Subject: palletizing arm for our carton cells

We build end-of-line packing cells for food and drink plants, where cartons are still stacked by hand. We want a floor-standing, four-axis palletizing robot arm to sell with each cell: 300 a year, in the middle of the market on price.

It has to carry 25 kg, gripper included, at 1,800 mm from its swing axis to the tool's axis. The load's centre hangs up to 250 mm under the tool face. Cartons must stay level throughout. The arm swings 155° each way at 175°/s, and the tool turns a full turn each way at 300°/s. It should come back to a position within ±0.5 mm. It works two shifts in a dusty, fenced, indoor cell. It must hold its load if power fails, and if the swing runs away at full speed something solid must catch it. We accept a repair afterwards.

Our floor plates have M20 studs at the corners of two squares, 450 mm and 380 mm, on one centre. The base may cover 650 mm square, sockets included, and the arm may weigh 300 kg, because some cells stand on mezzanines. Our grippers fit ISO 9409-1-80-6-M8 and need two 6 mm air hoses, 24 V and two signals at the wrist. The drives run on 220 V from a separate cabinet, which isn't part of this job.

A machine builder with its own turning and milling will make the arms. There is no money for permanent moulds or press tools, and two fitters with a hoist do the assembly.

# The design

**What the load asks of each axis**

The 25 kg weigh 245 N. I call the swing J1, the lower arm J2, the forearm J3 and the tool's turn J4. At 1,800 mm the load alone has 25 × 1.8² = 81 kg m² about J1, and with the arm I estimate 155. To gain 175°/s (3.05 rad/s) in 0.4 s takes about 1,180 N m. A runaway carries ½ × 155 × 3.05² = 720 J.

I take a 700 mm lower arm, which leans 70° forward, and a 787 mm forearm. The shoulder stands 200 mm ahead of J1 and the tool's axis 168 mm beyond the wrist pivot. The elbow's buffer meets at 151° between the arms, so the controller stops them at 150°, and at full lean the forearm must drop 10°. Fully stretched, that is 200 + 658 + 787 × cos 10° + 168 = 1,801 mm. A 775 mm forearm would end at 1,789 mm, 11 mm short.

**Where the motors go**

The obvious layout puts J3's drive at the elbow. A 2 kW servo and its reducer weigh about 21.6 kg, and there they would add 21.6 × 9.81 × 0.658 = 139 N m to what J2 holds all day. So both drives sit on the shoulder's axis, one on each side of the turret. The far one swings the lower arm. The near one turns a 255 mm crank, and a push rod moves the forearm's tail. The push rod also takes the forearm's moment past J2, which then feels the outer weights only as if they hung at the elbow.

Levelling could be a fifth drive at the wrist. The load's 168 mm offset is 41 N m standing, more than the 33 N m of the unit I use for J4, and the tool would depend on control to stay level. Two more parallelograms do it instead: an upright tie from the turret, a fan on the elbow and a top tie to the wrist.

For J1, a motor in line with the axis is simplest but blocks the way for cables. I stand it beside the axis. A 33-tooth pinion drives the 85-tooth gear of a hollow 36.75 to 1 reducer, 94.7 to 1 in all, and the harness runs up a Ø52 sleeve in the middle.

**Drives against loads**

J1 to J3 share one servo: 7.7 N m rated, 22 N m peak, 3,000 rpm at most.

- J1 gives 22 × 94.7 × 0.78 = 1,620 N m peak against 1,180, and 190°/s.
- J2, at 129 to 1, gives 790 N m rated. It needs about 380 standing and 790 while gaining speed.
- J3, at 121 to 1, is held to its reducer's 600 N m rated and, in the drive, to 1,200 peak to spare the crank. It needs about 390 and 715.
- J4 has a 400 W servo on a 50 to 1 strain wave unit: 33 N m against 15, and 360°/s.

In the fastest swing the load sees 16.8 m/s² outward and 13.7 m/s² along its path, 21.7 together. That is 540 N acting 282 mm under J4's crossed rollers, or 153 N m; they allow 187.

J2 holds the full load alone, but a coil-spring strut takes 120 N m off it at full lean and so keeps the motor cooler. I choose springs over gas because they have no seal to wear.

**Rods and links**

The push rod's lever is shortest, 124 mm, when the arms stand 150° apart. J3's peak then puts 1,200 / 0.124 = 9.7 kN in it. A 28 × 3 mm tube has 236 mm², so it sees 41 MPa, and it buckles only at about 79 kN. Each end runs on two 6005 bearings, which share the force.

The top tie carries the load's 41 N m plus about 110 N m when both arm drives brake together (25 kg × 11 m/s² × 0.40 m). Over its shortest lever of 72 mm that is 2.1 kN; I size for 2.5 kN and take 18 × 3 mm tube. The upright tie stands 73 mm off its upper bearings and is bent at every pick. A weld would tire there, so that end is pressed deep into its eye and pinned. Fatigue there and at the rods' welds is still to be worked out.

The elbow has two 32008 taper rollers on a Ø40 shaft. A ground spacer sets their preload, and the shaft's flange and a flanged sleeve are screwed to the two cheeks, so nothing in the fork is loose.

The lower arm, forearm and wrist are A356, because every kilogram there is swung. Halfway up, the lower arm is a box of about 116 × 101 mm with 9 mm walls. J2's full 2,270 N m peak would bend it to about 20 MPa there; the windows at its foot see more and are still to be tested. The turret, crank and fan are ductile iron, which bends before it breaks. The base is grey iron: it stands still, so its weight costs no speed.

**Making 300 a year**

Welded links would need jigs and many hours each. Sand castings need only patterns and core boxes, and they give hollow links that hide the cables. They ask for 1.5° of draft, 3 mm on machined faces and rounded inside corners. Pins, caps, washers and eyes are turned from bar, brackets are laser-cut and bent, and buffers are milled from polyurethane plate. Servos, reducers, bearings, seals and the strut are bought.

**Catching a runaway**

At 165° a Ø22 pin of 42CrMo4, which hangs from the turret, meets a buffer on the base's stop block. The pin's seat ends 43 mm above the top of that block. It yields at about 1.3 kN m, or 31 kN, and bends through some 31° to take up the 720 J. A stiffer pin would pass the blow to the turret casting. This way a cheap pin is changed. A motor still driving at 190°/s would bring 850 J and push on with 1,620 N m: the pin must be sized for that, or the drive shown to trip first.

**Cables and hoses**

One Ø18 trunk loops round inside the pedestal and rises through J1. If the 200 mm on the axis take all 155°, the twist is 775° a metre, and the screened pairs bear 950. The air hoses bear only 330, so they must spread the twist over their whole free run. The wrist branch climbs inside both arms and crosses the wrist in a 285 mm bow.

**Assembly and service**

The J1 reducer is bolted under the turret, and both go onto the base. Then come the cable sleeve, stops and strut, the lower arm with its reducer, and the crank with its own. The forearm, fan and push rod follow, then the wrist and ties. Then the motors go in with their gears, and each comes off outward by four screws. Prop the arm first: its brake comes off too. The connector plate, the harness and the base's cover are last. The strut's rod screws 5 mm out of its eye, so its pins go in and out unloaded.

**Check against the brief**

- Payload: met on peak drive torque. J1's RMS torque must also stay under 570 N m, which depends on your cycle rate. The J1 reducer's tilting load still has to be agreed with its supplier.
- Reach: met, 1,801 mm with the tool face 400 mm above the floor, where the arm reaches farthest.
- Level cartons: met in geometry by the parallelograms; the tilt from play and stretch in the ties is to be tested.
- Swing and tool turn: met, at 190 and 360°/s against 175 and 300, over 155° and 360° each way.
- ±0.5 mm: to be tested. The J1 gear pair's play, 0.2 mm at 85 mm radius, is divided by the reducer's 36.75 and comes to 0.12 mm at the tool. Each arc minute of the reducer's own play adds 0.52 mm, so its limit must be agreed with the supplier.
- Holding without power: every servo has a spring-applied brake; to be tested with full load.
- Runaway: estimated with the motor cut off, to be tested. The turret must be inspected afterwards.
- Dust and two shifts: main pivots and grease rooms are sealed, but the three spherical bearings of the strut and the upright tie are not; life to be tested.
- Floor space: met, about 520 × 546 mm with sockets, within 650. Studs: met, with eight Ø22 holes.
- Mass: met, about 256 kg of 300.
- Tool flange: met for grippers that centre in its Ø50 recess, but not on the standard's Ø100 rim, as the drum is Ø113; please say which yours use, as a rim fit needs a Ø100 step turned on the drum. Air, 24 V, signals and 220 V: met, with two 6 mm hoses and two signal cores.
- Price and assembly time: not costed; quotes and a timed build by two fitters are needed.

Two limits come with the linkage. The crank meets the turret just past 20° of forearm lift, so the tool face tops out near 1,265 mm and tall stacks need a riser, which isn't designed yet: I need your stack height. And no single J2 position frees J3's whole range. The open rods can also pinch, which the fenced cell has to guard.

design.py (build123d, millimetres) builds the pieces and their assembly, and ends with product, the parts list, where each made piece names the folder of its shop programs. Its other words: bodies: what moves as one, the first standing still; joins: how the copies of a body hold; joints: a tree, each at 0 in the pose drawn; loops: pins that close a linkage; couples: gears, screws, belts and cables; springs: their two ends; order: each copy with the way it comes from, and how far; show: about six seconds of the product at work; stands: false if it is held, hung or bolted down; mounted: what a wall, door or bench holds; yearly: how many are made in a year; spec: the ratings, loads, sizes and flows of such a product; drives: what moves each axis; tools: tool points with their payload; unit: two parts of one bought reducer or screw; harnesses: wires and cables with their ends, holds and runs, cut to length. Part 1 of 4:

FILE: design.py
"""Four-axis palletizing arm, 25 kg, 1800 mm. The arm points to -x; the levelling linkage is on the near (-y) side."""
import math
from bisect import bisect
from collections import defaultdict, namedtuple
from functools import cache

from build123d import *
from build123d.topology import topo_explore_connected_faces


UP, DOWN, NEAR, FAR, REAR, FRONT = (0, 0, 1), (0, 0, -1), (0, -1, 0), (0, 1, 0), (1, 0, 0), (-1, 0, 0)
PITCH = {3: 0.5, 4: 0.7, 5: 0.8, 6: 1, 8: 1.25, 10: 1.5, 12: 1.75}
CLEAR = {3: 3.4, 4: 4.5, 5: 5.5, 6: 6.6, 8: 9, 10: 11, 12: 13.5}
COUNTERBORE = {5: 10, 6: 11, 8: 14, 10: 17.5}
SCREW_HEAD = {3: (5.5, 2.5), 4: (7, 3), 5: (8.5, 4), 6: (10, 5), 8: (13, 6), 10: (16, 8), 12: (18, 10)}  # ISO 4762: head, key
SUNK_HEAD, SUNK_KEY = {6: 13.44, 8: 17.92}, {6: 4, 8: 5}  # ISO 10642
DRAFT, STOCK, CAST_FILLET, LEAD_IN, DRILL_POINT = 1.5, 3, 4, 0.5, 140
EDGE_BREAK = 0.3  # on the rims of milled faces and the mouths of holes that a hand meets
PLAY, PRESS, IRON_PRESS = 0.04, 0.04, 0.03  # off a spigot that slips in; on a ground pin that is pressed into steel, and into cast iron
TIGHT, TIGHTER = 0.012, 0.03  # interference of a small ball bearing's ring, and of a taper cup or a large ring

# Holes and recesses start on their plane and go in against its normal.
Holes = namedtuple("Holes", "plane points d depth thread sink reamed", defaults=(0, None, False))
Seat = namedtuple("Seat", "plane d depth fit", defaults=(0, False))
Pocket = namedtuple("Pocket", "plane w h r depth", defaults=(0,))
Bearing = namedtuple("Bearing", "bore od width")
CENTRE = [(0, 0)]


def facing(way, x=0, y=0, z=0):
    return Plane((x, y, z), x_dir=FAR if way[0] and not way[1] else UP if way[0] else REAR, z_dir=way)


def side_plane(way, y, at=(0, 0)):
    return facing(way, at[0], y, at[1])


def polar(r, angle, about=(0, 0)):
    return about[0] + r * math.cos(math.radians(angle)), about[1] + r * math.sin(math.radians(angle))


def circle_of(count, pcd, start=0):
    return tuple(polar(pcd / 2, start + 360 * k / count) for k in range(count))


def corners_of(w, h):
    return [(w / 2, h / 2), (-w / 2, h / 2), (-w / 2, -h / 2), (w / 2, -h / 2)]


def tapped(plane, points, m, length, sink=None):
    return Holes(plane, points, m, length + 3 * PITCH[m], length, sink)


def cleared(plane, points, m, through, sunk=0):
    return Holes(plane, points, CLEAR[m], through + 0.5, 0, (COUNTERBORE[m], sunk) if sunk else None)


def ring(bore, od, z0, z1):
    return [(bore, z0), (od, z0), (od, z1), (bore, z1)]


def broken(profile, size=LEAD_IN):
    """A counter-clockwise (diameter, z) profile with its square outside corners chamfered."""
    points, out = [Vector(d / 2, z) for d, z in profile], []
    for k, p in enumerate(points):
        a, b = p - points[k - 1], points[(k + 1) % len(points)] - p
        square = p.X > 0 and min(a.length, b.length) > 2 * size and a.normalized().cross(b.normalized()).Z > 0.99
        out += [p - a.normalized() * size, p + b.normalized() * size] if square else [p]
    return [(2 * p.X, p.Y) for p in out]


# ---- Skeleton: (x, z) from pivot to pivot
SHOULDER = (-200, 450)
ARM_LENGTH, FOREARM_LENGTH = 700, 787  # the elbow stops at 150 degrees, so at full lean the forearm drops 10 and reaches 1801
ARM_TIP, FOREARM_TIP = (0, ARM_LENGTH), (-FOREARM_LENGTH, 0)
TAIL = (255, -4)  # the crank and the forearm's tail
FAN_REAR, FAN_FRONT = (200, 104), (-131, 131)  # also the turret's lug and the wrist's ear
J4_X, FLANGE_Z = -168, -153
BALANCER_LOW, BALANCER_HIGH, BALANCER_Y = 170, 554, 116
ELBOW = (SHOULDER[0], SHOULDER[1] + ARM_LENGTH)
WRIST = (ELBOW[0] - FOREARM_LENGTH, ELBOW[1])
TIE_LUG = (SHOULDER[0] + FAN_REAR[0], SHOULDER[1] + FAN_REAR[1])
BALANCER_LUG = (SHOULDER[0], SHOULDER[1] + BALANCER_LOW)

# ---- Bearings and lip seals
B6005, B6804, B6816 = Bearing(25, 47, 12), Bearing(20, 32, 7), Bearing(80, 100, 10)
B6004, B32008, B32005 = Bearing(20, 42, 12), Bearing(40, 68, 19), Bearing(25, 47, 15)
GE20, GE20_RING, GE20_BALL = Bearing(20, 35, 16), 12, 29  # spherical plain bearing to ISO 12240-1
WRIST_SHIM, SEALING_RING = Bearing(25.1, 34.9, 0.5), Bearing(6.2, 9.9, 1)  # DIN 988 25 x 35, DIN 7603 A 6 x 10
ELBOW_SEAL, WRIST_SEAL, INPUT_SEAL, SLEEVE_SEAL = Bearing(50, 68, 8), Bearing(35, 47, 7), Bearing(35, 52, 7), Bearing(60, 80, 8)
CORD, GROOVE_WIDTH, GROOVE_DEPTH = 2, 2.7, 1.6  # O-rings on flat faces

# ---- Servo motors
Servo = namedtuple("Servo", "frame flange body cap cap_d pilot pilot_h pcd screw shaft shaft_l collar key key_l end_screw notch sockets")
SERVO_130 = Servo(130, 14, 227, 257, 88, 110, 5, 145, 8, 22, 55, 8, 6, 32, 6, 22, ((167, 23, 84), (242, 17, 78)))  # sockets: height, diameter, mouth
SERVO_60 = Servo(60, 8, 112, 131, 52, 50, 3, 70, 5, 14, 30, 5, 5, 16, 5, 11, ((70, 12, 44), (121, 12, 38)))
SERVO_SEAM, SERVO_SEAM_AT = 1, 0.6  # the groove between the stator's shell and the brake's, and its place as a share of the body

Cycloid = namedtuple("Cycloid", "length carrier bore case flange_d flange case_ends discs gears crank_r planet sun ring_points ring_screw out_points out_screw o_ring case_o_ring ratio")
J1_UNIT = Cycloid(82, 200, 64, 226, 266, (17, 73), (17, 81), (31, 57), (85, 95), 68, 48, 86,
                  tuple(p for k, p in enumerate(circle_of(16, 244, 11.25)) if k not in (2, 3)), 10,
                  tuple(polar(80, post + a) for post in (60, 180, 300) for a in (-30, -10, 10, 30)), 12, 106, 214, 36.75)
J2_UNIT = Cycloid(76, 160, 40, 200, 242, (50, 72), (12, 78), (34, 58), (3, 13), 41, 54, 26, circle_of(16, 226), 8,
                  tuple(polar(60, post + a) for post in (60, 180, 300) for a in (-20, 0, 20)), 12, 148, 188, 129)
J3_UNIT = Cycloid(76, 140, 40, 176, 212, (54, 74), (12, 77), (34, 58), (3, 13), 37, 48, 24, circle_of(12, 196), 8,
                  tuple(polar(52, post + a) for post in (60, 180, 300) for a in (-12, 12)), 10, 128, 165, 121)
J1_FACE_Z, J2_FACE_Y, J3_FACE_Y, PILOT_DEPTH = 122, 108, -90, 4
MODULE, PINION_TEETH, CENTRE_TEETH, BACKLASH = 2, 33, 85, 0.1
GEAR_Z, GEAR_WIDTH = 220, 18
GEAR_BEARING_Z, GEAR_FLOAT = GEAR_Z + GEAR_WIDTH + 1, 0.5  # the centre gear's upper bearing slides in its seat and has this much room over it
J1_MOTOR_ANGLE, J3_MOTOR_ANGLE = 69, 57
J1_MOTOR = polar(MODULE * (PINION_TEETH + CENTRE_TEETH) / 2, J1_MOTOR_ANGLE)

# ---- Pivot caps and buffers
PUSH_CAP_POINTS, TIE_CAP_POINTS, PIN_END_POINTS = circle_of(6, 58, 30), circle_of(4, 41, 45), circle_of(3, 11, 60)
ELBOW_CAP_POINTS, FAN_CAP_POINTS, WRIST_CAP_POINTS = circle_of(6, 74, 30), circle_of(6, 66, 30), circle_of(4, 50)
PUSH_FORK, PUSH_GAP, PUSH_BOSS_R = 33, 17, 35  # half widths of the push rod's forks
PUSH_BEARING_Y = 16  # from a fork's middle to each of its bearings
LONG_BUFFER, LONG_BUFFER_POINTS = (48, 30, 14), [(-16, 0), (16, 0)]
SHORT_BUFFER, BUFFER_FLOOR = (28, 22, 16), 4
SHOULDER_BUFFER, SHOULDER_BUFFER_POINTS = (48, 22, 16), [(-13, 0), (13, 0)]  # its inner end lies behind the cheek's boss
POST_POINTS = [(-9, 0), (9, 0)]
ZERO_PIN = 6  # each axis has a pair of reamed holes of this size, which line up at its zero

# ---- Base
BASE_SIDE, BASE_CORNER, FOOT_Z, PLATE_Z, FOOT_GAP = 520, 60, 15, 35, 300
PEDESTAL_R, PEDESTAL_Z, BASE_WALL = 147, 140, 13
DECK_Z = 98
SIDE_BOX_W, SIDE_BOX_Z, REAR_BOX_W, REAR_BOX_Z = 156, 128, 160, 135
RIB_T, RIB_EDGE = 12, [(140, 108), (168, 60), (218, 34)]
STOP_X, STOP_Z, STOP_BLOCK = 184, 143, (52, 50, 48)
STOP_BLOCK_POINTS = [(0, -12), (0, 12)]
PANEL = facing(REAR, BASE_SIDE / 2, 0, 80)
PANEL_POINTS = corners_of(138, 86)
BASE_SOLES = [Pocket(facing(DOWN, x, y), 130, 130, 5) for x, y in corners_of(410, 410)]
ANCHOR_HOLES = Holes(facing(DOWN), corners_of(450, 450) + corners_of(380, 380), 22, PLATE_Z + 1)
FLOOR_PIN_HOLES = Holes(facing(UP, z=PLATE_Z), corners_of(450, 380), 8, PLATE_Z + STOCK + 1)
BASE_WELL = Seat(facing(UP, z=PEDESTAL_Z), 272, PEDESTAL_Z - J1_FACE_Z - PILOT_DEPTH)
BASE_PILOT = Seat(facing(UP, z=J1_FACE_Z + PILOT_DEPTH), J1_UNIT.carrier, PILOT_DEPTH, True)
BASE_SUMP = Seat(facing(UP, z=J1_FACE_Z), 100, 3)  # the lowest place of J1's grease room; a well and a cross hole drain it to the front
BASE_DRAIN_WELL = Holes(BASE_SUMP.plane.offset(-BASE_SUMP.depth), [(-46.5, 0)], 6.5, 10)
BASE_DRAIN = tapped(facing(FRONT, 2.3 - PEDESTAL_R, 0, 111), CENTRE, 10, 13)._replace(depth=99)
BASE_SEAL_SEAT = Seat(BASE_DRAIN_WELL.plane, SLEEVE_SEAL.od, 9, True)
BASE_BORE = Seat(BASE_SEAL_SEAT.plane.offset(-BASE_SEAL_SEAT.depth), 66, 17)
J1_ZERO = polar(144, 25)
BASE_ZERO_HOLE = Holes(facing(UP, *J1_ZERO, PEDESTAL_Z), CENTRE, ZERO_PIN, 12, reamed=True)
BASE_DECK_FACE = Seat(facing(DOWN, z=DECK_Z), 196)
BASE_DECK_HOLES = cleared(facing(UP, z=J1_FACE_Z), J1_UNIT.out_points, 12, J1_FACE_Z - DECK_Z)
BASE_STOP_FACE = Pocket(facing(UP, STOP_X, 0, STOP_Z), 66, 90, 3)
BASE_STOP_SLOT = Pocket(BASE_STOP_FACE.plane, 76, STOP_BLOCK[1] + 0.1, 6.5, 6)  # its sides take the blow off the block's screws
BASE_STOP_HOLES = tapped(BASE_STOP_SLOT.plane.offset(-BASE_STOP_SLOT.depth), STOP_BLOCK_POINTS, 10, 23)
PANEL_FACE, PANEL_WINDOW = Pocket(PANEL, 180, 140, 5), Pocket(PANEL, 124, 72, 11, 18)
PANEL_HOLES = tapped(PANEL, PANEL_POINTS, 5, 11)
EARTH_WASHER = Bearing(5.3, 10, 0.6)  # DIN 6798 A, pressed flat
BASE_EARTH = tapped(facing(DOWN, 175, 42, REAR_BOX_Z - 18), CENTRE, 5, 12)
BASE_COVER_HOLES = tapped(facing(DOWN, z=FOOT_Z), corners_of(230, 230) + corners_of(160, 470) + [(235, -82), (235, 82)], 5, 10)
BASE_COVER_HALF = [(255, 92, 6), (142, 92, 6), (142, 142, 6), (90, 142, 6), (90, 250, 6), (-90, 250, 6), (-90, 142, 6), (-142, 142, 6)]

# ---- Turret; outlines are (x, z, corner radius)
DISC_R, DISC_Z, DISC_TOP, DOME_Z, SLEEVE_Z = 153, J1_FACE_Z + J1_UNIT.flange[1], 231, 258, 262
DOME = [(113, DISC_TOP, 5), (110, 243, 8), (100, 245, 6), (96, DOME_Z, 9), (42, DOME_Z, 2), (40, SLEEVE_Z + STOCK, 1), (0, SLEEVE_Z + STOCK, 0)]
CHEEK_IN, CHEEK_OUT, CHEEK_FOOT = 127, 152, 218
NEAR_BOSS_R, FAR_BOSS_R = 114, 131
NEAR_BOSS_Y, FAR_BOSS_Y = J3_FACE_Y - J3_UNIT.flange[1], J2_FACE_Y + J2_UNIT.flange[1]
NEAR_CHEEK = [(12, CHEEK_FOOT, 5), (12, 238, 8), (-24, 285, 90), (-22, 440, 300), (20, 536, 30), (30, 560, 22), (8, 585, 24), (-114, 543, 25), (-200, 560, 60),
              (-311, 510, 90), (-316, 338, 70), (-256, 290, 150), (-214, CHEEK_FOOT, 40)]
CHEEK_WINDOWS = [[(-89, 518, 5), (-20, 540, 5), (-43, 450, 5), (-72, 450, 5), (-75, 488, 80)],
                 [(-156, 341, 16), (-68, 341, 16), (-58, 246, 5), (-110, 246, 5)],
                 [(-221, 322, 13), (-184, 322, 10), (-143, 246, 5), (-179, 246, 5)]]
FAR_CHEEK = [(10, CHEEK_FOOT, 5), (10, 234, 5), (-44, 292, 150), (-68, 385, 200), (-68, 468, 5), (-38, 474, 5), (-45, 503, 100), (-57, 530, 5), (-88, 516, 5), (-128, 560, 60),
             (-200, 654, 22), (-282, 553, 80), (-331, 495, 110), (-332, 436, 5), (-362, 433, 5), (-343, 356, 150), (-240, 276, 110), (-222, CHEEK_FOOT, 28)]
TURRET_FLOOR = [(-211, CHEEK_FOOT + 1, 36), (-30, CHEEK_FOOT + 1, 0), (-30, DISC_TOP, 0), (-204, DISC_TOP, 26), (-234, 289, 110), (-282, 330, 4), (-289, 322, 4), (-242, 282, 100)]
FAR_PANEL = [(-194, 308, 10), (-88, 308, 10), (-72, 243, 10), (-164, 243, 14)]
POINTER = [(-240, 548, 3), (-160, 548, 3), (-200, 592, 8)]
ZERO_PIN_R = 127
NECK_R, PAD_Z, PAD_T = 46, 328, 13
STOP_PIN_X, STOP_PIN_Z, STOP_SEAT_Z, STOP_BOSS_TOP, STOP_BOSS_R = -188, 198, 228, 272, 30
STOP_BOSS, STOP_BOSS_BLEND = (70, 52, 20, (STOP_PIN_X - 8, 0)), 14  # the pin's seat stands on the floor and leans on the front wall
STOP_NOSE = [(STOP_PIN_X - STOP_BOSS_R, -STOP_BOSS_R, STOP_BOSS_R), (-130, -STOP_BOSS_R, 0), (-130, STOP_BOSS_R, 0), (STOP_PIN_X - STOP_BOSS_R, STOP_BOSS_R, STOP_BOSS_R)]  # (x, y), under the floor
OVER_FLOOR = [(-204, 225, 0), (-120, 225, 0), (-120, 280, 0), (-236, 280, 0)]  # boss and nose meet on this line, inside floor and wall
CHEEK_COVE = [(1, -1, 0), (1, 13, 0), (0.3, 13, 0), (0.3, -0.3, 12), (-13, -0.3, 0), (-13, -1, 0)]  # (y, z) about the inside corner at each cheek's foot
LIP_FLARE = [(40, 3, (-280, 322)), (CHEEK_IN + 1, 17, (-277, 328))]  # y, radius, centre: the front wall's lip swells into the far cheek, which it braces
FAR_INNER_R, FAR_INNER_STEP = 124, 2  # the far cheek's inner ring stands out, and its inner panel lies in, by one step
# J3's lower stop: a buffer on a finger of the crank meets this lug of the near cheek, and is solid 2.7 degrees later
J3_STOP_AT, J3_STOP_R, FINGER_ANGLE, J3_LUG, J3_LUG_Y = 113, 116, 210, (48, 30), -94
GEAR_ROOM = [(98, 221), (90, GEAR_BEARING_Z + 3)]  # radius, height
TURRET_SOLE = Seat(facing(DOWN, z=DISC_Z), 336)
TURRET_PILOT = Seat(TURRET_SOLE.plane, J1_UNIT.case, J1_UNIT.case_ends[1] - J1_UNIT.flange[1], True)
TURRET_RELIEF = Seat(TURRET_PILOT.plane.offset(-TURRET_PILOT.depth), J1_UNIT.carrier + 5, 3)
TURRET_BEARING_SEAT = Seat(facing(DOWN, z=GEAR_ROOM[1][1]), B6816.od + PLAY / 2, GEAR_BEARING_Z + B6816.width + GEAR_FLOAT - GEAR_ROOM[1][1], True)
TURRET_BEARING_RELIEF = Seat(TURRET_BEARING_SEAT.plane.offset(-TURRET_BEARING_SEAT.depth), 93, 1)
TURRET_SLEEVE_BORE = Seat(TURRET_BEARING_RELIEF.plane.offset(-TURRET_BEARING_RELIEF.depth), SLEEVE_SEAL.bore, 15, True)
TURRET_ZERO_HOLE = Holes(facing(DOWN, *J1_ZERO, DISC_Z), CENTRE, ZERO_PIN, DISC_TOP - DISC_Z + 1, reamed=True)
TURRET_RING_HOLES = tapped(TURRET_SOLE.plane, [(x, -y) for x, y in J1_UNIT.ring_points], 10, 44, (11, 14))
STOP_PIN_SLOT = Pocket(facing(DOWN, STOP_PIN_X, 0, STOP_PIN_Z), 30, 64, 9, STOP_SEAT_Z - STOP_PIN_Z)  # the pin is free to bend either way in it
STOP_PIN_SEAT = Seat(facing(DOWN, STOP_PIN_X, 0, STOP_SEAT_Z), 22, 38, True)
STOP_PIN_GRIP = STOP_BOSS_TOP - STOP_SEAT_Z - STOP_PIN_SEAT.depth
STOP_PIN_HOLE = cleared(STOP_PIN_SEAT.plane.offset(-STOP_PIN_SEAT.depth), CENTRE, 6, STOP_PIN_GRIP)
SLEEVE_FACE = Seat(facing(UP, z=SLEEVE_Z), 86)
SLEEVE_MOUTH = Seat(SLEEVE_FACE.plane, TURRET_SLEEVE_BORE.d, 1, True)
SLEEVE_POINTS = circle_of(3, 71, 30)
SLEEVE_HOLES = tapped(SLEEVE_FACE.plane, SLEEVE_POINTS, 4, 7.2)  # blind, over the grease room
PAD_FACE = Pocket(facing(UP, *J1_MOTOR, PAD_Z), 136, 136, 5)
PAD_PILOT = Seat(PAD_FACE.plane, SERVO_130.pilot, SERVO_130.pilot_h + GROOVE_DEPTH, True)  # an O-ring lies in its corner
NECK_BORE = Seat(PAD_FACE.plane, 74, PAD_Z - GEAR_Z + 3)
PAD_HOLES = tapped(PAD_FACE.plane, circle_of(4, SERVO_130.pcd, 45), 8, PAD_T + 3)
J3_BOSS_FACE, J2_BOSS_FACE = Seat(side_plane(NEAR, NEAR_BOSS_Y + 0.5, SHOULDER), 236), Seat(side_plane(FAR, FAR_BOSS_Y - 0.5, SHOULDER), 270)
J3_FLANGE_SEAT, J2_FLANGE_SEAT = (Seat(face.plane, u.flange_d + 1, u.flange[1] - u.flange[0] - 0.5) for face, u in ((J3_BOSS_FACE, J3_UNIT), (J2_BOSS_FACE, J2_UNIT)))
J3_BORE, J2_BORE = (Seat(s.plane.offset(-s.depth), u.case, 34, True) for s, u in ((J3_FLANGE_SEAT, J3_UNIT), (J2_FLANGE_SEAT, J2_UNIT)))
J3_RING_HOLES, J2_RING_HOLES = tapped(J3_BORE.plane, J3_UNIT.ring_points, 8, 18), tapped(J2_BORE.plane, J2_UNIT.ring_points, 8, 36, (CLEAR[8], 12))
LUG_FACE = Seat(side_plane(FAR, -CHEEK_IN, TIE_LUG), 56)
LUG_SEAT = Seat(LUG_FACE.plane, 24, CHEEK_OUT - CHEEK_IN + 1, True)
LUG_HOLES = tapped(LUG_FACE.plane, circle_of(4, 41, 25), 5, 10)
LUG_BACK = Seat(side_plane(NEAR, 1 - CHEEK_OUT, TIE_LUG), 58)  # under the tie's eye
LUG_SKIM = Seat(side_plane(NEAR, -CHEEK_OUT, TIE_LUG), 120)  # where the tie swings, a proud casting is cut back to size
BALANCER_LUG_FACE = Seat(side_plane(FAR, CHEEK_OUT, BALANCER_LUG), 38)
BALANCER_LUG_HOLE = Holes(BALANCER_LUG_FACE.plane, CENTRE, 24, 27, reamed=True)
POINTER_HOLE = Holes(side_plane(NEAR, -139, (SHOULDER[0], SHOULDER[1] + ZERO_PIN_R)), CENTRE, ZERO_PIN, 14, reamed=True)
# Each J2 stop sits on a milled pad; a dowel takes the blow and two screws hold the block down
J2_STOP_R, J2_STOP_Y, J2_STOP_ANGLES, J2_STOP = 135, CHEEK_IN - 3, (23, 195), (48, 44, 22)
J2_STOP_POINTS, J2_DOWEL_POINTS, J2_DOWEL, J2_DOWEL_IN = [(13, -9), (13, 9)], [(-3, 0)], (12, 40), 22
J2_STOP_PLANES = [Plane(side_plane(NEAR, J2_STOP_Y, polar(J2_STOP_R, a, SHOULDER)).location * Rot(0, 0, a)) for a in J2_STOP_ANGLES]
J2_STOP_FACES = [Seat(Plane(plane.location * Pos(43, 0)), 125) for plane in J2_STOP_PLANES]
J2_STOP_HOLES = [tapped(plane, J2_STOP_POINTS, 8, CHEEK_OUT - J2_STOP_Y + 2.5) for plane in J2_STOP_PLANES]
J2_DOWEL_HOLES = [Holes(plane, J2_DOWEL_POINTS, J2_DOWEL[0], J2_DOWEL_IN, reamed=True) for plane in J2_STOP_PLANES]
RIM_PLUG = tapped(facing((*polar(1, -50), 0), *polar(DISC_R, -50), 217), CENTRE, 8, 13)._replace(depth=58)
NECK_PLUG = tapped(facing(FAR, J1_MOTOR[0], J1_MOTOR[1] + NECK_R, 250), CENTRE, 8, 13)
TURRET_POSTS = [tapped(plane, POST_POINTS, 4, 8) for plane in (Plane((-48, 56, DOME_Z), NEAR, UP), Plane((-142, 46, DISC_TOP), FRONT, UP),
                                                            facing(FAR, -5, J1_MOTOR[1] + SERVO_130.frame / 2, PAD_Z - 6))]

# ---- Lower arm, about the shoulder; rows are (z, x0, x1, y0, y1)
ARM_ROWS = [(10, -101, 101, -57, 100), (70, -92, 76, -57, 99), (120, -84, 57, -55, 88), (175, -77, 44, -48, 62), (230, -75, 42, -45, 56), (330, -74, 42, -45, 56),
            (430, -72, 42, -46, 56), (500, -68, 42, -53, 60), (570, -63, 42, -67, 68), (630, -56, 42, -70, 70), (ARM_LENGTH, -42, 42, -70, 70)]
ARM_WALL, ARM_EDGE, ARM_GAP, ARM_SLOT_Z, ARM_FORK, ELBOW_R = 9, 8, 53, 580, 72, 44
FOOT_R, FOOT_NEAR, FOOT_FAR, FOOT_ROOM_R = 105, -60, J2_FACE_Y + PILOT_DEPTH, 88
DIAMOND, DIAMOND_X, DIAMOND_Z, DIAMOND_PITCH = [(0, 24, 1.5), (-19, 0, 1.5), (0, -35, 1.5), (19, 0, 1.5)], -12, 207, 74
ARM_THROAT = [(-86, 10, 4), (72, 10, 4), (56, 92, 4), (-77, 92, 4)]
ARM_WINDOW = [(20, 62, 6), (120, 62, 6), (120, 122, 6), (20, 122, 6)]
FOOT_WINDOW = [(-130, -45, 6), (-70, -130, 6), (70, -130, 6), (130, -60, 6), (130, 40, 6)]
ARM_STOP, ARM_STOP_Y = [(-8, 88, 4), (8, 88, 4), (38, 140, 3), (0, 150, 145), (-38, 140, 3)], 122  # each flank meets its buffer squarely
ARM_LEDGE = [(-58, 550, 3), (-48, 550, 6), (-14, 593, 6), (-30, 606, 2), (-52, 578, 2), (-58, 578, 2)]  # across the fork, for the elbow's closing buffer
FOOT_FAR_FACE, FOOT_NEAR_FACE = Seat(side_plane(FAR, FOOT_FAR), 214), Seat(side_plane(NEAR, FOOT_NEAR), 214)
ARM_STOP_RELIEF = Seat(side_plane(FAR, ARM_STOP_Y), FOOT_FAR_FACE.d, ARM_STOP_Y - FOOT_FAR - STOCK)
FOOT_PILOT = Seat(FOOT_FAR_FACE.plane, J2_UNIT.carrier, PILOT_DEPTH, True)
FOOT_BORE = Seat(side_plane(FAR, J2_FACE_Y), 86, 22, True)
CLAMP_FACE, CLAMP_LEAD_IN = Seat(side_plane(NEAR, 90), 143), 1.5  # the clamp disc's O-ring goes in from this side
FOOT_HOLES = cleared(FOOT_BORE.plane, J2_UNIT.out_points, 12, 21)
FOOT_RING_SEATS = [Seat(Plane(FOOT_BORE.plane.location * Pos(*at)), 14 + 2 * CORD, GROOVE_DEPTH) for at in FOOT_HOLES.points]  # an O-ring round each screw
ELBOW_FLANGE_D, NEAR_FLANGE_T = 86, 5
ARM_FORK_FACES = [Seat(side_plane(way, way[1] * ARM_FORK, ARM_TIP), 92, sunk) for way, sunk in ((NEAR, NEAR_FLANGE_T), (FAR, 0))]
ARM_FORK_BORES = [Seat(face.plane.offset(-face.depth), ELBOW_SEAL.bore, 21 - face.depth, True) for face in ARM_FORK_FACES]
ARM_FORK_HOLES = tapped(ARM_FORK_FACES[1].plane, ELBOW_CAP_POINTS, 6, 21)
NEAR_FLANGE_HOLES = tapped(ARM_FORK_BORES[0].plane, circle_of(6, 68, 30), 6, 16)
BALANCER_FACE = Seat(side_plane(FAR, BALANCER_Y - GE20.width / 2, (0, BALANCER_HIGH)), 54)
BALANCER_SEAT = Seat(BALANCER_FACE.plane, GE20.bore, 26, True)
BALANCER_THREAD = tapped(BALANCER_FACE.plane.offset(-BALANCER_SEAT.depth), CENTRE, 8, 21)
ARM_ZERO_HOLE = Holes(side_plane(NEAR, -58, (0, ZERO_PIN_R)), CENTRE, ZERO_PIN, 8, reamed=True)
ELBOW_ZERO_R = 48
FORK_ZERO_HOLE = Holes(side_plane(FAR, 64, (0, ARM_LENGTH + ELBOW_ZERO_R)), CENTRE, ZERO_PIN, 13, reamed=True)  # with J2 at its zero, this gives J3's
ARM_BUFFER_HOLES = tapped(facing(REAR, 43, 14, 546), LONG_BUFFER_POINTS, 6, 13)
LEDGE_BUFFER_HOLES = tapped(facing((-14, 0, 11), -41, 0, 592), LONG_BUFFER_POINTS, 6, 10)
ARM_POST = tapped(Plane((DIAMOND_X, 56, DIAMOND_Z + DIAMOND_PITCH - 4), DOWN, FAR), POST_POINTS, 4, 11)
ARM_EARTH = tapped(side_plane(FAR, 56, (DIAMOND_X, DIAMOND_Z + 2 * DIAMOND_PITCH)), CENTRE, 5, 11)

# ---- Forearm, about the elbow; rows are (x, z0, z1, y0, y1)
FOREARM_ROWS = [(x, z0, z1, -w, w) for x, z0, z1, w in [(-FOREARM_LENGTH, -37, 36, 36), (-692, -37, 45, 37), (-400, -28, 70, 44), (-200, -20, 86, 48), (-120, -20, 88, 48),
                                                       (-50, -28, 85, 48), (0, -34, 79, 48), (50, -27, 71, 46), (110, -17, 60, 39), (170, -22, 48, 33), (TAIL[0], -37, 29, 31)]]
FOREARM_WALL, FOREARM_EDGE, ELBOW_HUB, WRIST_HUB, WRIST_HUB_R = 8, 6, 50, 38, 39
GROMMET_AT, OUTLET_AT, OUTLET = (-216, 27), (-667, 3), (34, 28)
TIE_SLOT_AT = (GROMMET_AT[0], 16)  # a bridge faces the plugged hole, through which its tie is threaded, pulled and cut
ELBOW_HUB_FACES = [Seat(side_plane(way, way[1] * ELBOW_HUB), 92) for way in (NEAR, FAR)]
ELBOW_SEATS = [Seat(face.plane, B32008.od - TIGHTER, 29, True) for face in ELBOW_HUB_FACES]
ELBOW_CONE_Y = ELBOW_HUB - ELBOW_SEATS[0].depth
ELBOW_BORE, ELBOW_WAIST = Seat(side_plane(FAR, ELBOW_CONE_Y), 48, 44), 62
CABLE_MOUTH = [(-45, -80, 8), (120, -80, 8), (120, 10, 8), (-10, 10, 8), (-10, -35, 4), (-45, -35, 8)]  # under the tail and the hub
ELBOW_RELIEFS = [Seat(s.plane.offset(-s.depth), 61, 2) for s in ELBOW_SEATS]
WRIST_HUB_FACES = [Seat(side_plane(way, way[1] * WRIST_HUB, FOREARM_TIP), 82) for way in (NEAR, FAR)]
WRIST_SEATS = [Seat(face.plane, B32005.od - TIGHTER, 24, True) for face in WRIST_HUB_FACES]
WRIST_BORE = Seat(side_plane(FAR, 14, FOREARM_TIP), 42, 30)
PUSH_FACES = [Seat(side_plane(way, way[1] * PUSH_FORK, TAIL), 76) for way in (NEAR, FAR)]
PUSH_BORE = Seat(PUSH_FACES[1].plane, B6005.od - TIGHT, 2 * PUSH_FORK + STOCK + 1, True)
PUSH_HOLES = [tapped(face.plane, PUSH_CAP_POINTS, 5, 11) for face in PUSH_FACES]
GROMMET_FACE = Seat(side_plane(FAR, 50, GROMMET_AT), 56)
GROMMET_BORE = Seat(GROMMET_FACE.plane, 35, 14)
OUTLET_FACE = Pocket(side_plane(FAR, 37, (OUTLET_AT[0], 34)), 36, 30, 5)
OUTLET_HOLES = tapped(side_plane(FAR, 37, (OUTLET_AT[0], 38)), POST_POINTS, 4, 14)
FOREARM_ZERO_HOLE = Holes(side_plane(FAR, 48, (0, ELBOW_ZERO_R)), CENTRE, ZERO_PIN, 10, reamed=True)
FOREARM_EARTH = tapped(side_plane(FAR, -18, OUTLET_AT), CENTRE, 5, 9)  # on a boss inside, opposite the outlet

# ---- Crank, about the shoulder
CRANK_HUB_R, CRANK_NEAR, CRANK_FAR = 82, J3_FACE_Y - PILOT_DEPTH, -64
CRANK_SIDE = [(20, 72, 10), (112, -28, 90), (196, -11, 8), (232, 20, 10), (279, 12, 20), (312, -69, 3), (286, -79, 3), (272, -72, 4), (213, -68, 10), (140, -88, 150), (20, -76, 10)]
CRANK_PLAN = [(0, -91, 0), (138, -91, 20), (200, -31, 6), (330, -31, 0), (330, 31, 0), (200, 31, 10), (116, -67, 15), (0, -67, 0)]  # (x, y, corner radius)
CRANK_SLOT = [(196, 60, 0), (212, -50, 12), (340, -56, 0), (340, 60, 0)]
CRANK_FACES = [Seat(side_plane(NEAR, CRANK_NEAR), 170), Seat(side_plane(FAR, CRANK_FAR), 170)]
CRANK_PILOT = Seat(CRANK_FACES[0].plane, J3_UNIT.carrier, PILOT_DEPTH, True)
CRANK_HOLES = tapped(side_plane(NEAR, J3_FACE_Y), J3_UNIT.out_points, 10, 18)
CRANK_BUFFER_HOLE = tapped(facing((5, 0, -13), 299, 0, -74), CENTRE, 6, 10)  # at the horn's tip, square to the dome when they meet
HORN_RIB, HORN_RIB_Y = [(206, -56, 3), (301, -57, 3), (305, -67, 3), (286, -74, 3), (272, -68, 4), (206, -65, 3)], 35
# The stop finger reaches over the reducer's case toward the near cheek. Outlines: along and across the ray at FINGER_ANGLE, on which its buffer's face lies
FINGER_FLANK, FINGER_Y, FINGER_BUFFER_Y = -15, -114, -103
FINGER, FINGER_ROOM_R = [(60, FINGER_FLANK, 4), (140, FINGER_FLANK, 4), (133, -46, 8), (74, -46, 10), (40, -62, 4)], 93.5
FINGER_BACK = Seat(side_plane(FAR, CRANK_FAR, polar(106, FINGER_ANGLE - 18)), 96)
FINGER_HOLES = tapped(Plane(side_plane(NEAR, CRANK_FAR + STOCK).location * Rot(0, 0, FINGER_ANGLE) * Pos(J3_STOP_R, FINGER_FLANK) * Rot(DRAFT - 90, 0, 0)
                            * Pos(0, FINGER_BUFFER_Y - CRANK_FAR - STOCK)), SHOULDER_BUFFER_POINTS, 6, 11)

# ---- Fan, about the elbow
FAN_IN, FAN_OUT, FAN_HUB_Y, FAN_HUB_R, PIN_BOSS_Y = -74, -84, -108, 40, -61
FAN_OUTLINE = [(5, -72, 48), (52, -2, 30), (214, 96, 10), (200, 128, 10), (30, 168, 900), (-134, 150, 10), (-146, 124, 10), (-72, 54, 200)]
FAN_WINDOW = [(-42, 48, 18), (8, 52, 48), (52, 24, 18), (180, 106, 12), (30, 142, 800), (-117, 128, 12)]
FAN_HUB_FACE = Seat(side_plane(NEAR, FAN_HUB_Y), 86)
FAN_SEAT, FAN_BORE = Seat(FAN_HUB_FACE.plane, B6005.od - TIGHT, 31, True), Seat(FAN_HUB_FACE.plane.offset(-31), 41, 5)
FAN_HOLES = tapped(FAN_HUB_FACE.plane, FAN_CAP_POINTS, 5, 11)
FAN_REAR_FACE = Seat(side_plane(NEAR, FAN_HUB_Y, FAN_REAR), 64)
FAN_REAR_SEATS = [Seat(FAN_REAR_FACE.plane, B6004.od - TIGHT, 13, True), Seat(side_plane(FAR, FAN_IN + 1, FAN_REAR), B6004.od - TIGHT, 15, True)]
FAN_WEB = 7  # between those two seats
FAN_REAR_BORE = Seat(FAN_REAR_FACE.plane.offset(-FAN_REAR_SEATS[0].depth), 37, FAN_WEB + 1)
PIN_BOSS_FACES = [Seat(side_plane(NEAR, FAN_OUT, FAN_FRONT), 57), Seat(side_plane(FAR, PIN_BOSS_Y, FAN_FRONT), 54)]
PIN_BOSS_HOLE = Holes(PIN_BOSS_FACES[0].plane, CENTRE, B6804.bore, 28, reamed=True)

# ---- Wrist, about its pivot
WRIST_GAP, WRIST_CHEEK, WRIST_FORK, CUP_R, CUP_TOP, CUP_SOLE, J4_MOTOR_Z = 41, 56, 58, 57, -52, -99, -78
WRIST_NEAR = [(-205, -92, 4), (-76, -92, 8), (62, -8, 39), (-165, 214, 33), (-167, 60, 200), (-204, -25, 100)]
WRIST_WINDOW = [(-132, 62, 6), (-73, 83, 10), (-37, 48, 10), (-44, 8, 30), (-84, -30, 100), (-136, -46, 14)]
WRIST_FAR = [(-172, -92, 4), (-66, -92, 8), (66, -6, 39), (-16, 58, 39), (-72, -40, 100), (-172, -54, 4)]
WRIST_WEB = [(-168, -91, 3), (-72, -91, 4), (-52, -77, 3), (-60, -68, 3), (-168, -68, 3)]
WRIST_FORK_FACES = [Seat(side_plane(way, way[1] * WRIST_FORK), 72) for way in (NEAR, FAR)]
WRIST_FORK_BORES = [Seat(face.plane, WRIST_SEAL.bore, 19, True) for face in WRIST_FORK_FACES]
WRIST_FORK_HOLES = [tapped(face.plane, WRIST_CAP_POINTS, 6, 19) for face in WRIST_FORK_FACES]
EAR_RECESS = Seat(side_plane(FAR, -WRIST_GAP, FAN_FRONT), 36, -PIN_BOSS_Y - WRIST_GAP)
EAR_LUG, EAR_LUG_Y = [(-135, 66, 3), (-109, 73, 2), (-123, 99, 2), (-135, 92, 4)], -15  # it stands behind the buffer, square to the forearm's top, and lets the J4 motor pass
EAR_BUFFER_HOLE = tapped(Plane((-116, -27, 86), (-7, 0, 13), (13, 0, 7)), CENTRE, 6, 10)
CUP_FACE = Seat(facing(DOWN, J4_X, 0, CUP_SOLE), 120)
CUP_PILOT, CUP_BORE = Seat(CUP_FACE.plane, 66, 5, True), Seat(CUP_FACE.plane.offset(-5), SERVO_60.pilot, 20, True)
J4_RING_POINTS, J4_OUT_POINTS = circle_of(8, 90, 22.5), circle_of(8, 34)
CUP_HOLES = tapped(CUP_FACE.plane, J4_RING_POINTS, 5, 12)
CUP_ZERO_HOLE = Holes(facing(FRONT, J4_X - CUP_R, 0, -84), CENTRE, ZERO_PIN, 8, reamed=True)  # a gauge with two pins joins it to the drum's
J4_MOTOR_FACE = Seat(facing(UP, J4_X, 0, J4_MOTOR_Z), 84)
J4_MOTOR_HOLES = tapped(J4_MOTOR_FACE.plane, circle_of(4, SERVO_60.pcd, 45), 5, 10)
WRIST_POST = tapped(Plane((-118, WRIST_CHEEK, -60), FRONT, FAR), POST_POINTS, 4, 8)
WRIST_EARTH = tapped(facing(UP, -88, 5, WRIST_WEB[-1][1]), CENTRE, 5, 10)
TOOL_BRACKET_HOLES = tapped(side_plane(FAR, WRIST_CHEEK, (-98, -85)), [(-9, 0), (9, 0)], 5, 10)

# ---- Turned pieces: counter-clockwise (diameter, z) profiles about their own z axis, and their holes
def top(z):
    return facing(UP, z=z)


def grooved(bore, z):
    """An O-ring's groove in a spigot for that bore."""
    root = bore - 2 * GROOVE_DEPTH
    return [(bore - PLAY, z), (root, z), (root, z + GROOVE_WIDTH), (bore - PLAY, z + GROOVE_WIDTH)]


J3_PLATE_T, J2_PLATE_T, J2_PEDESTAL, J2_PLATE_D, RING_GRIP = 22, 18, 65, 246, 34
J2_PEDESTAL_W, J3_PORT_ANGLE, GREASE_CHANNEL = 138, -30, (24, 3)
PLUG_SPOT_FACE = (14, 2)  # under the collar of each plug in the cast plate
J3_PLATE = broken([(J3_UNIT.case, 0), (216, 0), (216, J3_PLATE_T), (SERVO_130.pilot, J3_PLATE_T), (SERVO_130.pilot, 16), (INPUT_SEAL.od, 16), (INPUT_SEAL.od, 6), (40, 6), (40, 3), (J3_UNIT.case, 3)])
J3_PLATE_HOLES = [cleared(top(J3_PLATE_T), J3_UNIT.ring_points, 8, J3_PLATE_T, 8), tapped(top(J3_PLATE_T), circle_of(4, SERVO_130.pcd, 45 + J3_MOTOR_ANGLE), 8, 13),
                  tapped(top(J3_PLATE_T), circle_of(2, 152, J3_PORT_ANGLE), 8, J3_PLATE_T)]
# A channel in each plate leads from the port, past the end of the reducer's case, into the grease room
J3_CHANNELS = [Seat(facing(DOWN, *at, J3_UNIT.case_ends[1] - J3_UNIT.flange[1]), *GREASE_CHANNEL) for at in circle_of(2, 136, J3_PORT_ANGLE)]
J2_PLATE_SOLE, J2_PLATE_TOP = Seat(facing(DOWN), J2_PLATE_D + 6), Pocket(top(J2_PEDESTAL), 144, 144, 5)
J2_PLATE_SPIGOT = Seat(J2_PLATE_SOLE.plane, J2_UNIT.case, J2_UNIT.case_ends[1] - J2_UNIT.flange[1], True)
J2_PLATE_SEATS = [Seat(top(J2_PEDESTAL), SERVO_130.pilot, 6, True), Seat(top(J2_PEDESTAL - 6), INPUT_SEAL.od, 10, True), Seat(top(J2_PEDESTAL - 16), 44, 7)]
J2_PLATE_HOLES = [cleared(top(J2_PLATE_T), J2_UNIT.ring_points, 8, J2_PLATE_T, 6), tapped(top(J2_PEDESTAL), circle_of(4, SERVO_130.pcd, 45), 8, 13),
                  tapped(top(J2_PLATE_T), [(0, 85)], 8, 12, PLUG_SPOT_FACE)._replace(depth=14)]  # the lower port fills and drains
J2_CHANNEL = Seat(facing(DOWN, 0, 78, J2_PLATE_SPIGOT.depth), *GREASE_CHANNEL)
J2_VENT = tapped(facing(NEAR, 0, *polar(34, 90 - DRAFT, (-J2_PEDESTAL_W / 2, 0))), CENTRE, 8, 17, PLUG_SPOT_FACE)  # on top of the pedestal
SLEEVE_BORE, SLEEVE_BELL, SLEEVE_LENGTH, SLEEVE_FLANGE, SLEEVE_GROOVE_Z = 52, 56, 165, (80, 4), -6  # it reaches through the deck and is belled at both ends
CABLE_SLEEVE = broken([(SLEEVE_BELL, -SLEEVE_LENGTH), (SLEEVE_SEAL.bore - 2, -SLEEVE_LENGTH), (SLEEVE_SEAL.bore - PLAY, 3 - SLEEVE_LENGTH),
                       (SLEEVE_SEAL.bore - PLAY, 0), (SLEEVE_FLANGE[0], 0), SLEEVE_FLANGE, (SLEEVE_BELL, SLEEVE_FLANGE[1]), (SLEEVE_BORE, 0), (SLEEVE_BORE, 5 - SLEEVE_LENGTH)])
SLEEVE_GROOVE = (SLEEVE_SEAL.bore - 2 * GROOVE_DEPTH, SLEEVE_GROOVE_Z, SLEEVE_GROOVE_Z + GROOVE_WIDTH)
CABLE_SLEEVE_HOLES = [cleared(top(SLEEVE_FLANGE[1]), SLEEVE_POINTS, 4, SLEEVE_FLANGE[1])]
PINION_TOP, PINION_END, PINION_STEP = GEAR_Z + GEAR_WIDTH + 1 - PAD_Z, GEAR_Z - 1 - PAD_Z, -SERVO_130.shaft_l - 1  # from the motor's face
PINION_OD = MODULE * (PINION_TEETH + 2)
PINION = broken([(28, PINION_END), (PINION_OD, PINION_END), (PINION_OD, PINION_TOP), (42, PINION_TOP), (42, -SERVO_130.collar), (SERVO_130.shaft, -SERVO_130.collar),
                 (SERVO_130.shaft, PINION_STEP), (28, PINION_STEP)])
PINION_WASHER = broken(ring(CLEAR[6], 27, 0, 4), 0.3)
# The pin is the weakest link of J1's stop. Its seat ends 43 over the block's top, so it yields (1.32 kN m) at 31 kN and hardens to 37.
# The block's screws bear 80 kN, and the ductile turret stays under 220 MPa at the pin's boss and the cheeks' feet.
# A runaway's 720 J bend it 31 degrees over 26 mm at most, and J1 stands by 176 degrees. Pin and buffer are then changed.
STOP_PIN_L = 102
STOP_PIN = broken(ring(0, STOP_PIN_SEAT.d - PLAY, -STOP_PIN_L, 0), 1)
STOP_PIN_THREAD = tapped(top(0), CENTRE, 6, 13)
CLAMP_GROOVE_Z = -5.5
CLAMP_DISC = broken([(0, -8), (FOOT_BORE.d - PLAY, -8), *grooved(FOOT_BORE.d, CLAMP_GROOVE_Z), (FOOT_BORE.d - PLAY, 0), (141, 0), (141, 6), (0, 6)], 0.8)
CLAMP_DISC_HOLES = [cleared(top(6), J2_UNIT.out_points, 12, 6)]
ELBOW_THREAD = {"male": True, "d": B6005.bore, "pitch": 1.5, "from": [0, 0, -172], "to": [0, 0, -184]}
ELBOW_SHAFT = broken([(0, -184), (B6005.bore, -184), (B6005.bore, -135), (B32008.bore, -135), (B32008.bore, -32), (ELBOW_SEAL.bore - PLAY, -32), (ELBOW_SEAL.bore - PLAY, 0),
                      (ELBOW_FLANGE_D, 0), (ELBOW_FLANGE_D, 8), (0, 8)], 1)
ELBOW_SHAFT_HOLES = [cleared(top(8), ELBOW_CAP_POINTS, 6, 8)]
# The lock nut clamps sleeve, cones and spacer on the shaft with 25 kN; the spacer is ground to suit and sets the preload. Each cheek has a flange under six screws.
# So sleeve and flanges each hold 7 kN by friction, against 4 kN in J1's fastest start
NEAR_FLANGE_Z = ARM_FORK - ELBOW_CONE_Y - B32008.width  # from the near cone to the flange's outer face
ELBOW_SLEEVE = broken([(B32008.bore + PLAY / 2, 0), (ELBOW_SEAL.bore - PLAY, 0), (ELBOW_SEAL.bore - PLAY, NEAR_FLANGE_Z - NEAR_FLANGE_T), (ELBOW_FLANGE_D, NEAR_FLANGE_Z - NEAR_FLANGE_T),
                       (ELBOW_FLANGE_D, NEAR_FLANGE_Z), (31.5, NEAR_FLANGE_Z), (31.5, 37), (25.5, 37), (25.5, 24), (B32008.bore + PLAY / 2, 24)])
ELBOW_SLEEVE_HOLES = cleared(top(NEAR_FLANGE_Z), NEAR_FLANGE_HOLES.points, 6, NEAR_FLANGE_T)  # countersunk under the fan
ELBOW_SPACER = broken(ring(B32008.bore + 0.1, ELBOW_BORE.d - 1, 0, 2 * ELBOW_CONE_Y), 0.3)
FAN_CAP = broken([(41, -7), (B6005.od - 2 * PLAY, -7), (B6005.od - 2 * PLAY, 0), (80, 0), (80, 7), (0, 7), (0, 5), (41, 5)])
FAN_CAP_HOLES = [cleared(top(7), FAN_CAP_POINTS, 5, 7, 4)]
WRIST_SHAFT = broken(ring(0, B32005.bore, -52, 52), 1)
WRIST_CAP = broken([(B32005.bore + PLAY, -28.5), (WRIST_SEAL.bore - PLAY, -28.5), (WRIST_SEAL.bore - PLAY, 0), (62, 0), (62, 4), (0, 4), (0, -5.8), (B32005.bore + PLAY, -5.8)])
WRIST_CAP_HOLES = [cleared(top(4), WRIST_CAP_POINTS, 6, 4), Holes(top(4), CENTRE, 3, 1)]
# The push pin slides in by hand up to its head; one screw then clamps the rod's eye between the two inner rings
PUSH_PIN_D, PUSH_COLLAR, PUSH_STACK = B6005.bore - PLAY / 2, 31.5, PUSH_BEARING_Y + B6005.width
PUSH_PIN = broken([(0, 0.5 - PUSH_STACK), (PUSH_PIN_D, 0.5 - PUSH_STACK), (PUSH_PIN_D, PUSH_STACK), (PUSH_COLLAR, PUSH_STACK), (PUSH_COLLAR, PUSH_STACK + 4), (0, PUSH_STACK + 4)])
PUSH_PIN_HOLES = [tapped(facing(DOWN, z=0.5 - PUSH_STACK), CENTRE, 8, 17)]
PUSH_WASHER_T = 5
PUSH_WASHER = broken([(CLEAR[8], 0), (PUSH_COLLAR, 0), (PUSH_COLLAR, PUSH_WASHER_T), (SUNK_HEAD[8], PUSH_WASHER_T), (CLEAR[8], PUSH_WASHER_T - (SUNK_HEAD[8] - CLEAR[8]) / 2)], 0.3)
PUSH_CAP = broken([(41, -4.9), (B6005.od - 2 * PLAY, -4.9), (B6005.od - 2 * PLAY, 0), (68, 0), (68, 4), (0, 4), (0, 1), (41, 1)])
PUSH_CAP_HOLES = [cleared(top(4), PUSH_CAP_POINTS, 5, 4), Holes(top(4), CENTRE, 3, 1)]
TIE_PIN_L = 40.5
TIE_PIN = broken([(0, -2.5), (23.5, -2.5), (23.5, 0), (B6804.bore, 0), (B6804.bore, TIE_PIN_L), (0, TIE_PIN_L)])
TIE_PIN_HOLES = [tapped(top(TIE_PIN_L), PIN_END_POINTS, 5, 10)]
SHORT_SPACER, LONG_SPACER = (broken(ring(20.1, 23.5, 0, length), 0.3) for length in (4, FAN_WEB))
END_WASHER = broken([(0, 0), (23.5, 0), (23.5, 1), (30, 1), (30, 4), (0, 4)])
END_WASHER_HOLES = [cleared(top(4), PIN_END_POINTS, 5, 4)]
BLACK_WASHER = broken([(0, 0), (23.5, 0), (23.5, 4), (52, 4), (52, 7), (0, 7)])  # it also covers the bearing
BLACK_WASHER_HOLES = [cleared(top(7), PIN_END_POINTS, 5, 7)]

TIE_CAP = broken([(27, -3), (B6804.od - 2 * PLAY, -3), (B6804.od - 2 * PLAY, 0), (50, 0), (50, 4), (0, 4), (0, 0.5), (27, 0.5)])
TIE_CAP_HOLES = [cleared(top(4), TIE_CAP_POINTS, 5, 4)]
LUG_PIN_L = 44.5
LUG_PIN = broken([(0, -LUG_PIN_L), (GE20.bore, -LUG_PIN_L), (GE20.bore, -29), (LUG_SEAT.d - PLAY / 2, -29), (LUG_SEAT.d - PLAY / 2, 0), (50, 0), (50, 4), (0, 4)])
LUG_PIN_HOLES = [cleared(top(4), LUG_HOLES.points, 5, 4), tapped(facing(DOWN, z=-LUG_PIN_L), PIN_END_POINTS, 5, 10)]
RELIEF_BAR_D, RELIEF_GROOVE = 12, (9, 88, 96)
RELIEF_BAR = broken([(0, 0), (RELIEF_BAR_D, 0), (RELIEF_BAR_D, RELIEF_GROOVE[1]), RELIEF_GROOVE[:2], RELIEF_GROOVE[::2], (RELIEF_BAR_D, RELIEF_GROOVE[2]), (RELIEF_BAR_D, 100), (0, 100)], 0.8)
RELIEF_BAR_HOLES = [tapped(facing(DOWN), CENTRE, 6, 10)]
LOWER_PIN_STEP = CHEEK_OUT - BALANCER_Y - GE20.width / 2  # the inner ring is clamped against this step, 3 clear of the cast cheek
LOWER_PIN_L, UPPER_PIN_L, UPPER_PIN_GRIP = LOWER_PIN_STEP + GE20.width - 0.5, BALANCER_SEAT.depth + GE20.width + 0.5, 41
LOWER_PIN_SEATS = [(BALANCER_LUG_HOLE.d + IRON_PRESS, 0, LOWER_PIN_STEP), (GE20.bore - PLAY / 2, LOWER_PIN_STEP, LOWER_PIN_L)]  # diameter, from, to
LOWER_PIN = broken([(0, -5), (34, -5), (34, 0), *[(d, z) for d, *ends in LOWER_PIN_SEATS for z in ends], (0, LOWER_PIN_L)])
LOWER_PIN_HOLES = [tapped(top(LOWER_PIN_L), PIN_END_POINTS, 5, 10)]
UPPER_PIN = broken([(CLEAR[8], 0), (GE20.bore - PLAY, 0), (GE20.bore - PLAY, UPPER_PIN_L), (42, UPPER_PIN_L), (42, UPPER_PIN_L + 7), (COUNTERBORE[8], UPPER_PIN_L + 7),
                    (COUNTERBORE[8], UPPER_PIN_GRIP), (CLEAR[8], UPPER_PIN_GRIP)])
DRUM_D, DRUM_FLOOR, DRUM_PILOT, DRUM_EDGE = 113, 16, 60, 2.5
# Tool face to ISO 9409-1-80-6-M8
DRUM = broken([(50, 0), (DRUM_D - 2 * DRUM_EDGE, 0), (DRUM_D, DRUM_EDGE), (DRUM_D, 50), (103, 50), (103, 18), (DRUM_PILOT, 18), (DRUM_PILOT, DRUM_FLOOR), (0, DRUM_FLOOR), (0, 6), (50, 6)], 0.9)
DRUM_HOLES = [tapped(facing(DOWN), circle_of(6, 80, 30), 8, 21), Holes(facing(DOWN), [(40, 0)], 8, 10, reamed=True), cleared(facing(DOWN, z=6), J4_OUT_POINTS, 5, 10, 5)]
DRUM_ZERO_HOLE = Holes(facing(FRONT, -DRUM_D / 2, 0, 9), CENTRE, ZERO_PIN, 8, reamed=True)

# ---- Rods: a tube between two eyes
Rod = namedtuple("Rod", "d wall centres socket y")  # socket: from an eye's centre to the tube's end
PUSH_ROD, UPRIGHT_TIE, TOP_TIE = Rod(28, 3, ARM_LENGTH, 27, 0), Rod(20, 4, ARM_LENGTH, 19, -164), Rod(18, 3, FOREARM_LENGTH, 21.5, -95)
PUSH_EYE_SEAT, TOP_EYE_SEAT, LOWER_EYE_SEAT = Seat(top(PUSH_BEARING_Y), B6005.bore, 2 * PUSH_BEARING_Y + 1), Seat(top(10), B6804.od - TIGHT, 17), Seat(top(11), GE20.od - TIGHT, 17)  # bored after welding
PUSH_EYE_HALF = [(64, 15), (PUSH_COLLAR, 15), (PUSH_COLLAR, PUSH_BEARING_Y), (B6005.bore, PUSH_BEARING_Y)]
PUSH_EYE = broken([*[(d, -z) for d, z in PUSH_EYE_HALF[::-1]], *PUSH_EYE_HALF])
TOP_EYE = broken([(28, -10), (50, -10), (50, 10), (TOP_EYE_SEAT.d, 10), (TOP_EYE_SEAT.d, -7), (28, -7)])
TOP_EYE_HOLES = [tapped(top(10), TIE_CAP_POINTS, 5, 10)]
LOWER_EYE = broken([(29, -11), (54, -11), (54, 11), (LOWER_EYE_SEAT.d, 11), (LOWER_EYE_SEAT.d, -GE20_RING / 2), (29, -GE20_RING / 2)])
CIRCLIP, CIRCLIP_GROOVE = Bearing(31, 37, 1.5), (37, GE20_RING / 2, GE20_RING / 2 + 1.6)  # DIN 472 for a bore of 35
UPPER_EYE = broken([(0, -15), (46, -15), (46, 46), (26, 46), (26, 57), (B6004.bore, 57), (B6004.bore, 87.5), (0, 87.5)])
UPPER_EYE_HOLES = [tapped(top(87.5), PIN_END_POINTS, 5, 10)]
# The upright tie stands 73 off its upper bearings and is bent at every pick, so that end has no weld: it is pressed deep into its eye and pinned
TIE_SOCKET, SPRING_PIN = Seat(facing(REAR, UPRIGHT_TIE.socket), 19, 28), (5, 40)
TIE_PIN_Z = UPRIGHT_TIE.centres - UPRIGHT_TIE.socket  # along the tube
TIE_TUBE_L, TIE_TUBE_BORE = TIE_PIN_Z - UPRIGHT_TIE.socket + TIE_SOCKET.depth, UPRIGHT_TIE.d - 2 * UPRIGHT_TIE.wall
TIE_TUBE = [(TIE_TUBE_BORE, 0), (UPRIGHT_TIE.d, 0), (UPRIGHT_TIE.d, TIE_TUBE_L - 32), (TIE_SOCKET.d + PRESS, TIE_TUBE_L - 29), (TIE_SOCKET.d + PRESS, TIE_TUBE_L - 2), (TIE_SOCKET.d - 1, TIE_TUBE_L),
            (TIE_TUBE_BORE, TIE_TUBE_L)]
TIE_TUBE_CROSS_HOLE, UPPER_EYE_CROSS_HOLE = (Holes(facing(FAR, 0, d / 2, z), CENTRE, SPRING_PIN[0], d + 0.5) for d, z in ((UPRIGHT_TIE.d, TIE_PIN_Z), (46, 0)))


def tube_socket(rod):
    return Seat(facing(REAR, rod.socket + 5), rod.d + 0.1, 5)


# ---- Stops
STOP_BLOCK_HOLES = cleared(top(STOP_BLOCK[2]), STOP_BLOCK_POINTS, 10, STOP_BLOCK[2], 8)
STOP_BLOCK_PADS = [tapped(facing(way, 0, way[1] * STOP_BLOCK[1] / 2, 38), LONG_BUFFER_POINTS, 6, 12) for way in (NEAR, FAR)]
J2_STOP_FIXING = cleared(top(J2_STOP[2]), J2_STOP_POINTS, 8, J2_STOP[2])
J2_STOP_DOWEL_HOLES = [Holes(facing(DOWN), J2_DOWEL_POINTS, J2_DOWEL[0] + 0.05, J2_DOWEL[1] - J2_DOWEL_IN, reamed=True),
                       Holes(facing(DOWN), J2_DOWEL_POINTS, 4, J2_STOP[2] + 1)]  # a floor shuts the dowel in, and has a vent
J2_STOP_PADS = [tapped(facing(way, 0, way[1] * J2_STOP[1] / 2, J2_STOP[2] / 2), SHOULDER_BUFFER_POINTS, 6, 11.5) for way in (NEAR, FAR)]
LONG_BUFFER_HOLES, SHORT_BUFFER_HOLE, SHOULDER_BUFFER_HOLES = (cleared(top(size[2]), points, 6, size[2], size[2] - BUFFER_FLOOR)
                                                               for size, points in ((LONG_BUFFER, LONG_BUFFER_POINTS), (SHORT_BUFFER, CENTRE), (SHOULDER_BUFFER, SHOULDER_BUFFER_POINTS)))

# ---- Sheet pieces and the board
SHEET, COVER_T, BEND_R, POST_BEND_R = 3, 3, 3, 6
PANEL_SIZE, PANEL_BAR = (152, 102, 5), (-28, -22)
SOCKET_FLANGE, SOCKET_CUTOUT, SOCKET_POINTS = (43, 113), (35, 82), corners_of(32, 103)  # heavy-duty housing, size 16B
PANEL_AIR, PANEL_TERMINAL, AIR_HOLE = [(-48, 25), (-48, 6)], (-48, -20), 12.2
TERMINAL_CUTOUT, TERMINAL_POINTS = (10.4, 16.4), [(0, -12), (0, 12)]
BOARD_SIZE, BOARD_X, BOARD_POINTS, STANDOFF = (34, 66, 1.6), 41, [(-12, -28), (-12, 28)], 8
CELL_HOLDER_POINTS = [(-1, -23.25), (11, 23.25)]
POST_FOOT, POST_LEG, POST_Y, TIE_SLOT, TIE_SLOT_Z = (32, 14), (20, 45), 14, (7, 3.2), (23, 37)
BRACKET_W, BRACKET_TAB, BRACKET_WEB, BRACKET_OUT, BRACKET_FACE = 66, 7, 18, 30, 27  # a U, from the screws: up, down to the web, out, up to the top
BRACKET_STEM = 34  # the U's width; its outer face spreads to take the fittings
BRACKET_AIR, BRACKET_TERMINAL, BRACKET_ACCESS = [(0, -14), (19, -14)], (-23, -10), 10
J4_RING = (66.4, 111, 3)
GUARD_RING = Bearing(WRIST_SEAL.bore + 0.3, 2 * WRIST_HUB_R, 2)  # it keeps dirt off the wrist's seals
J4_LENGTH, J4_FLANGE, J4_RATIO = 35, 27, 50  # strain wave unit, size 20
BALANCER_TUBE, BALANCER_ROD, BALANCER_BODY, BALANCER_EYE, BALANCER_EYE_T = 40, 18, 328, 46, 14
BALANCER_NECK, BALANCER_STUD = 35, (10, 14)  # the rod is screwed into its eye
BALANCER_STROKE, BALANCER_SPARE = 170, 5  # the spare is left with the arm upright
TRUNK_D, BUSH_Z = 18, 250
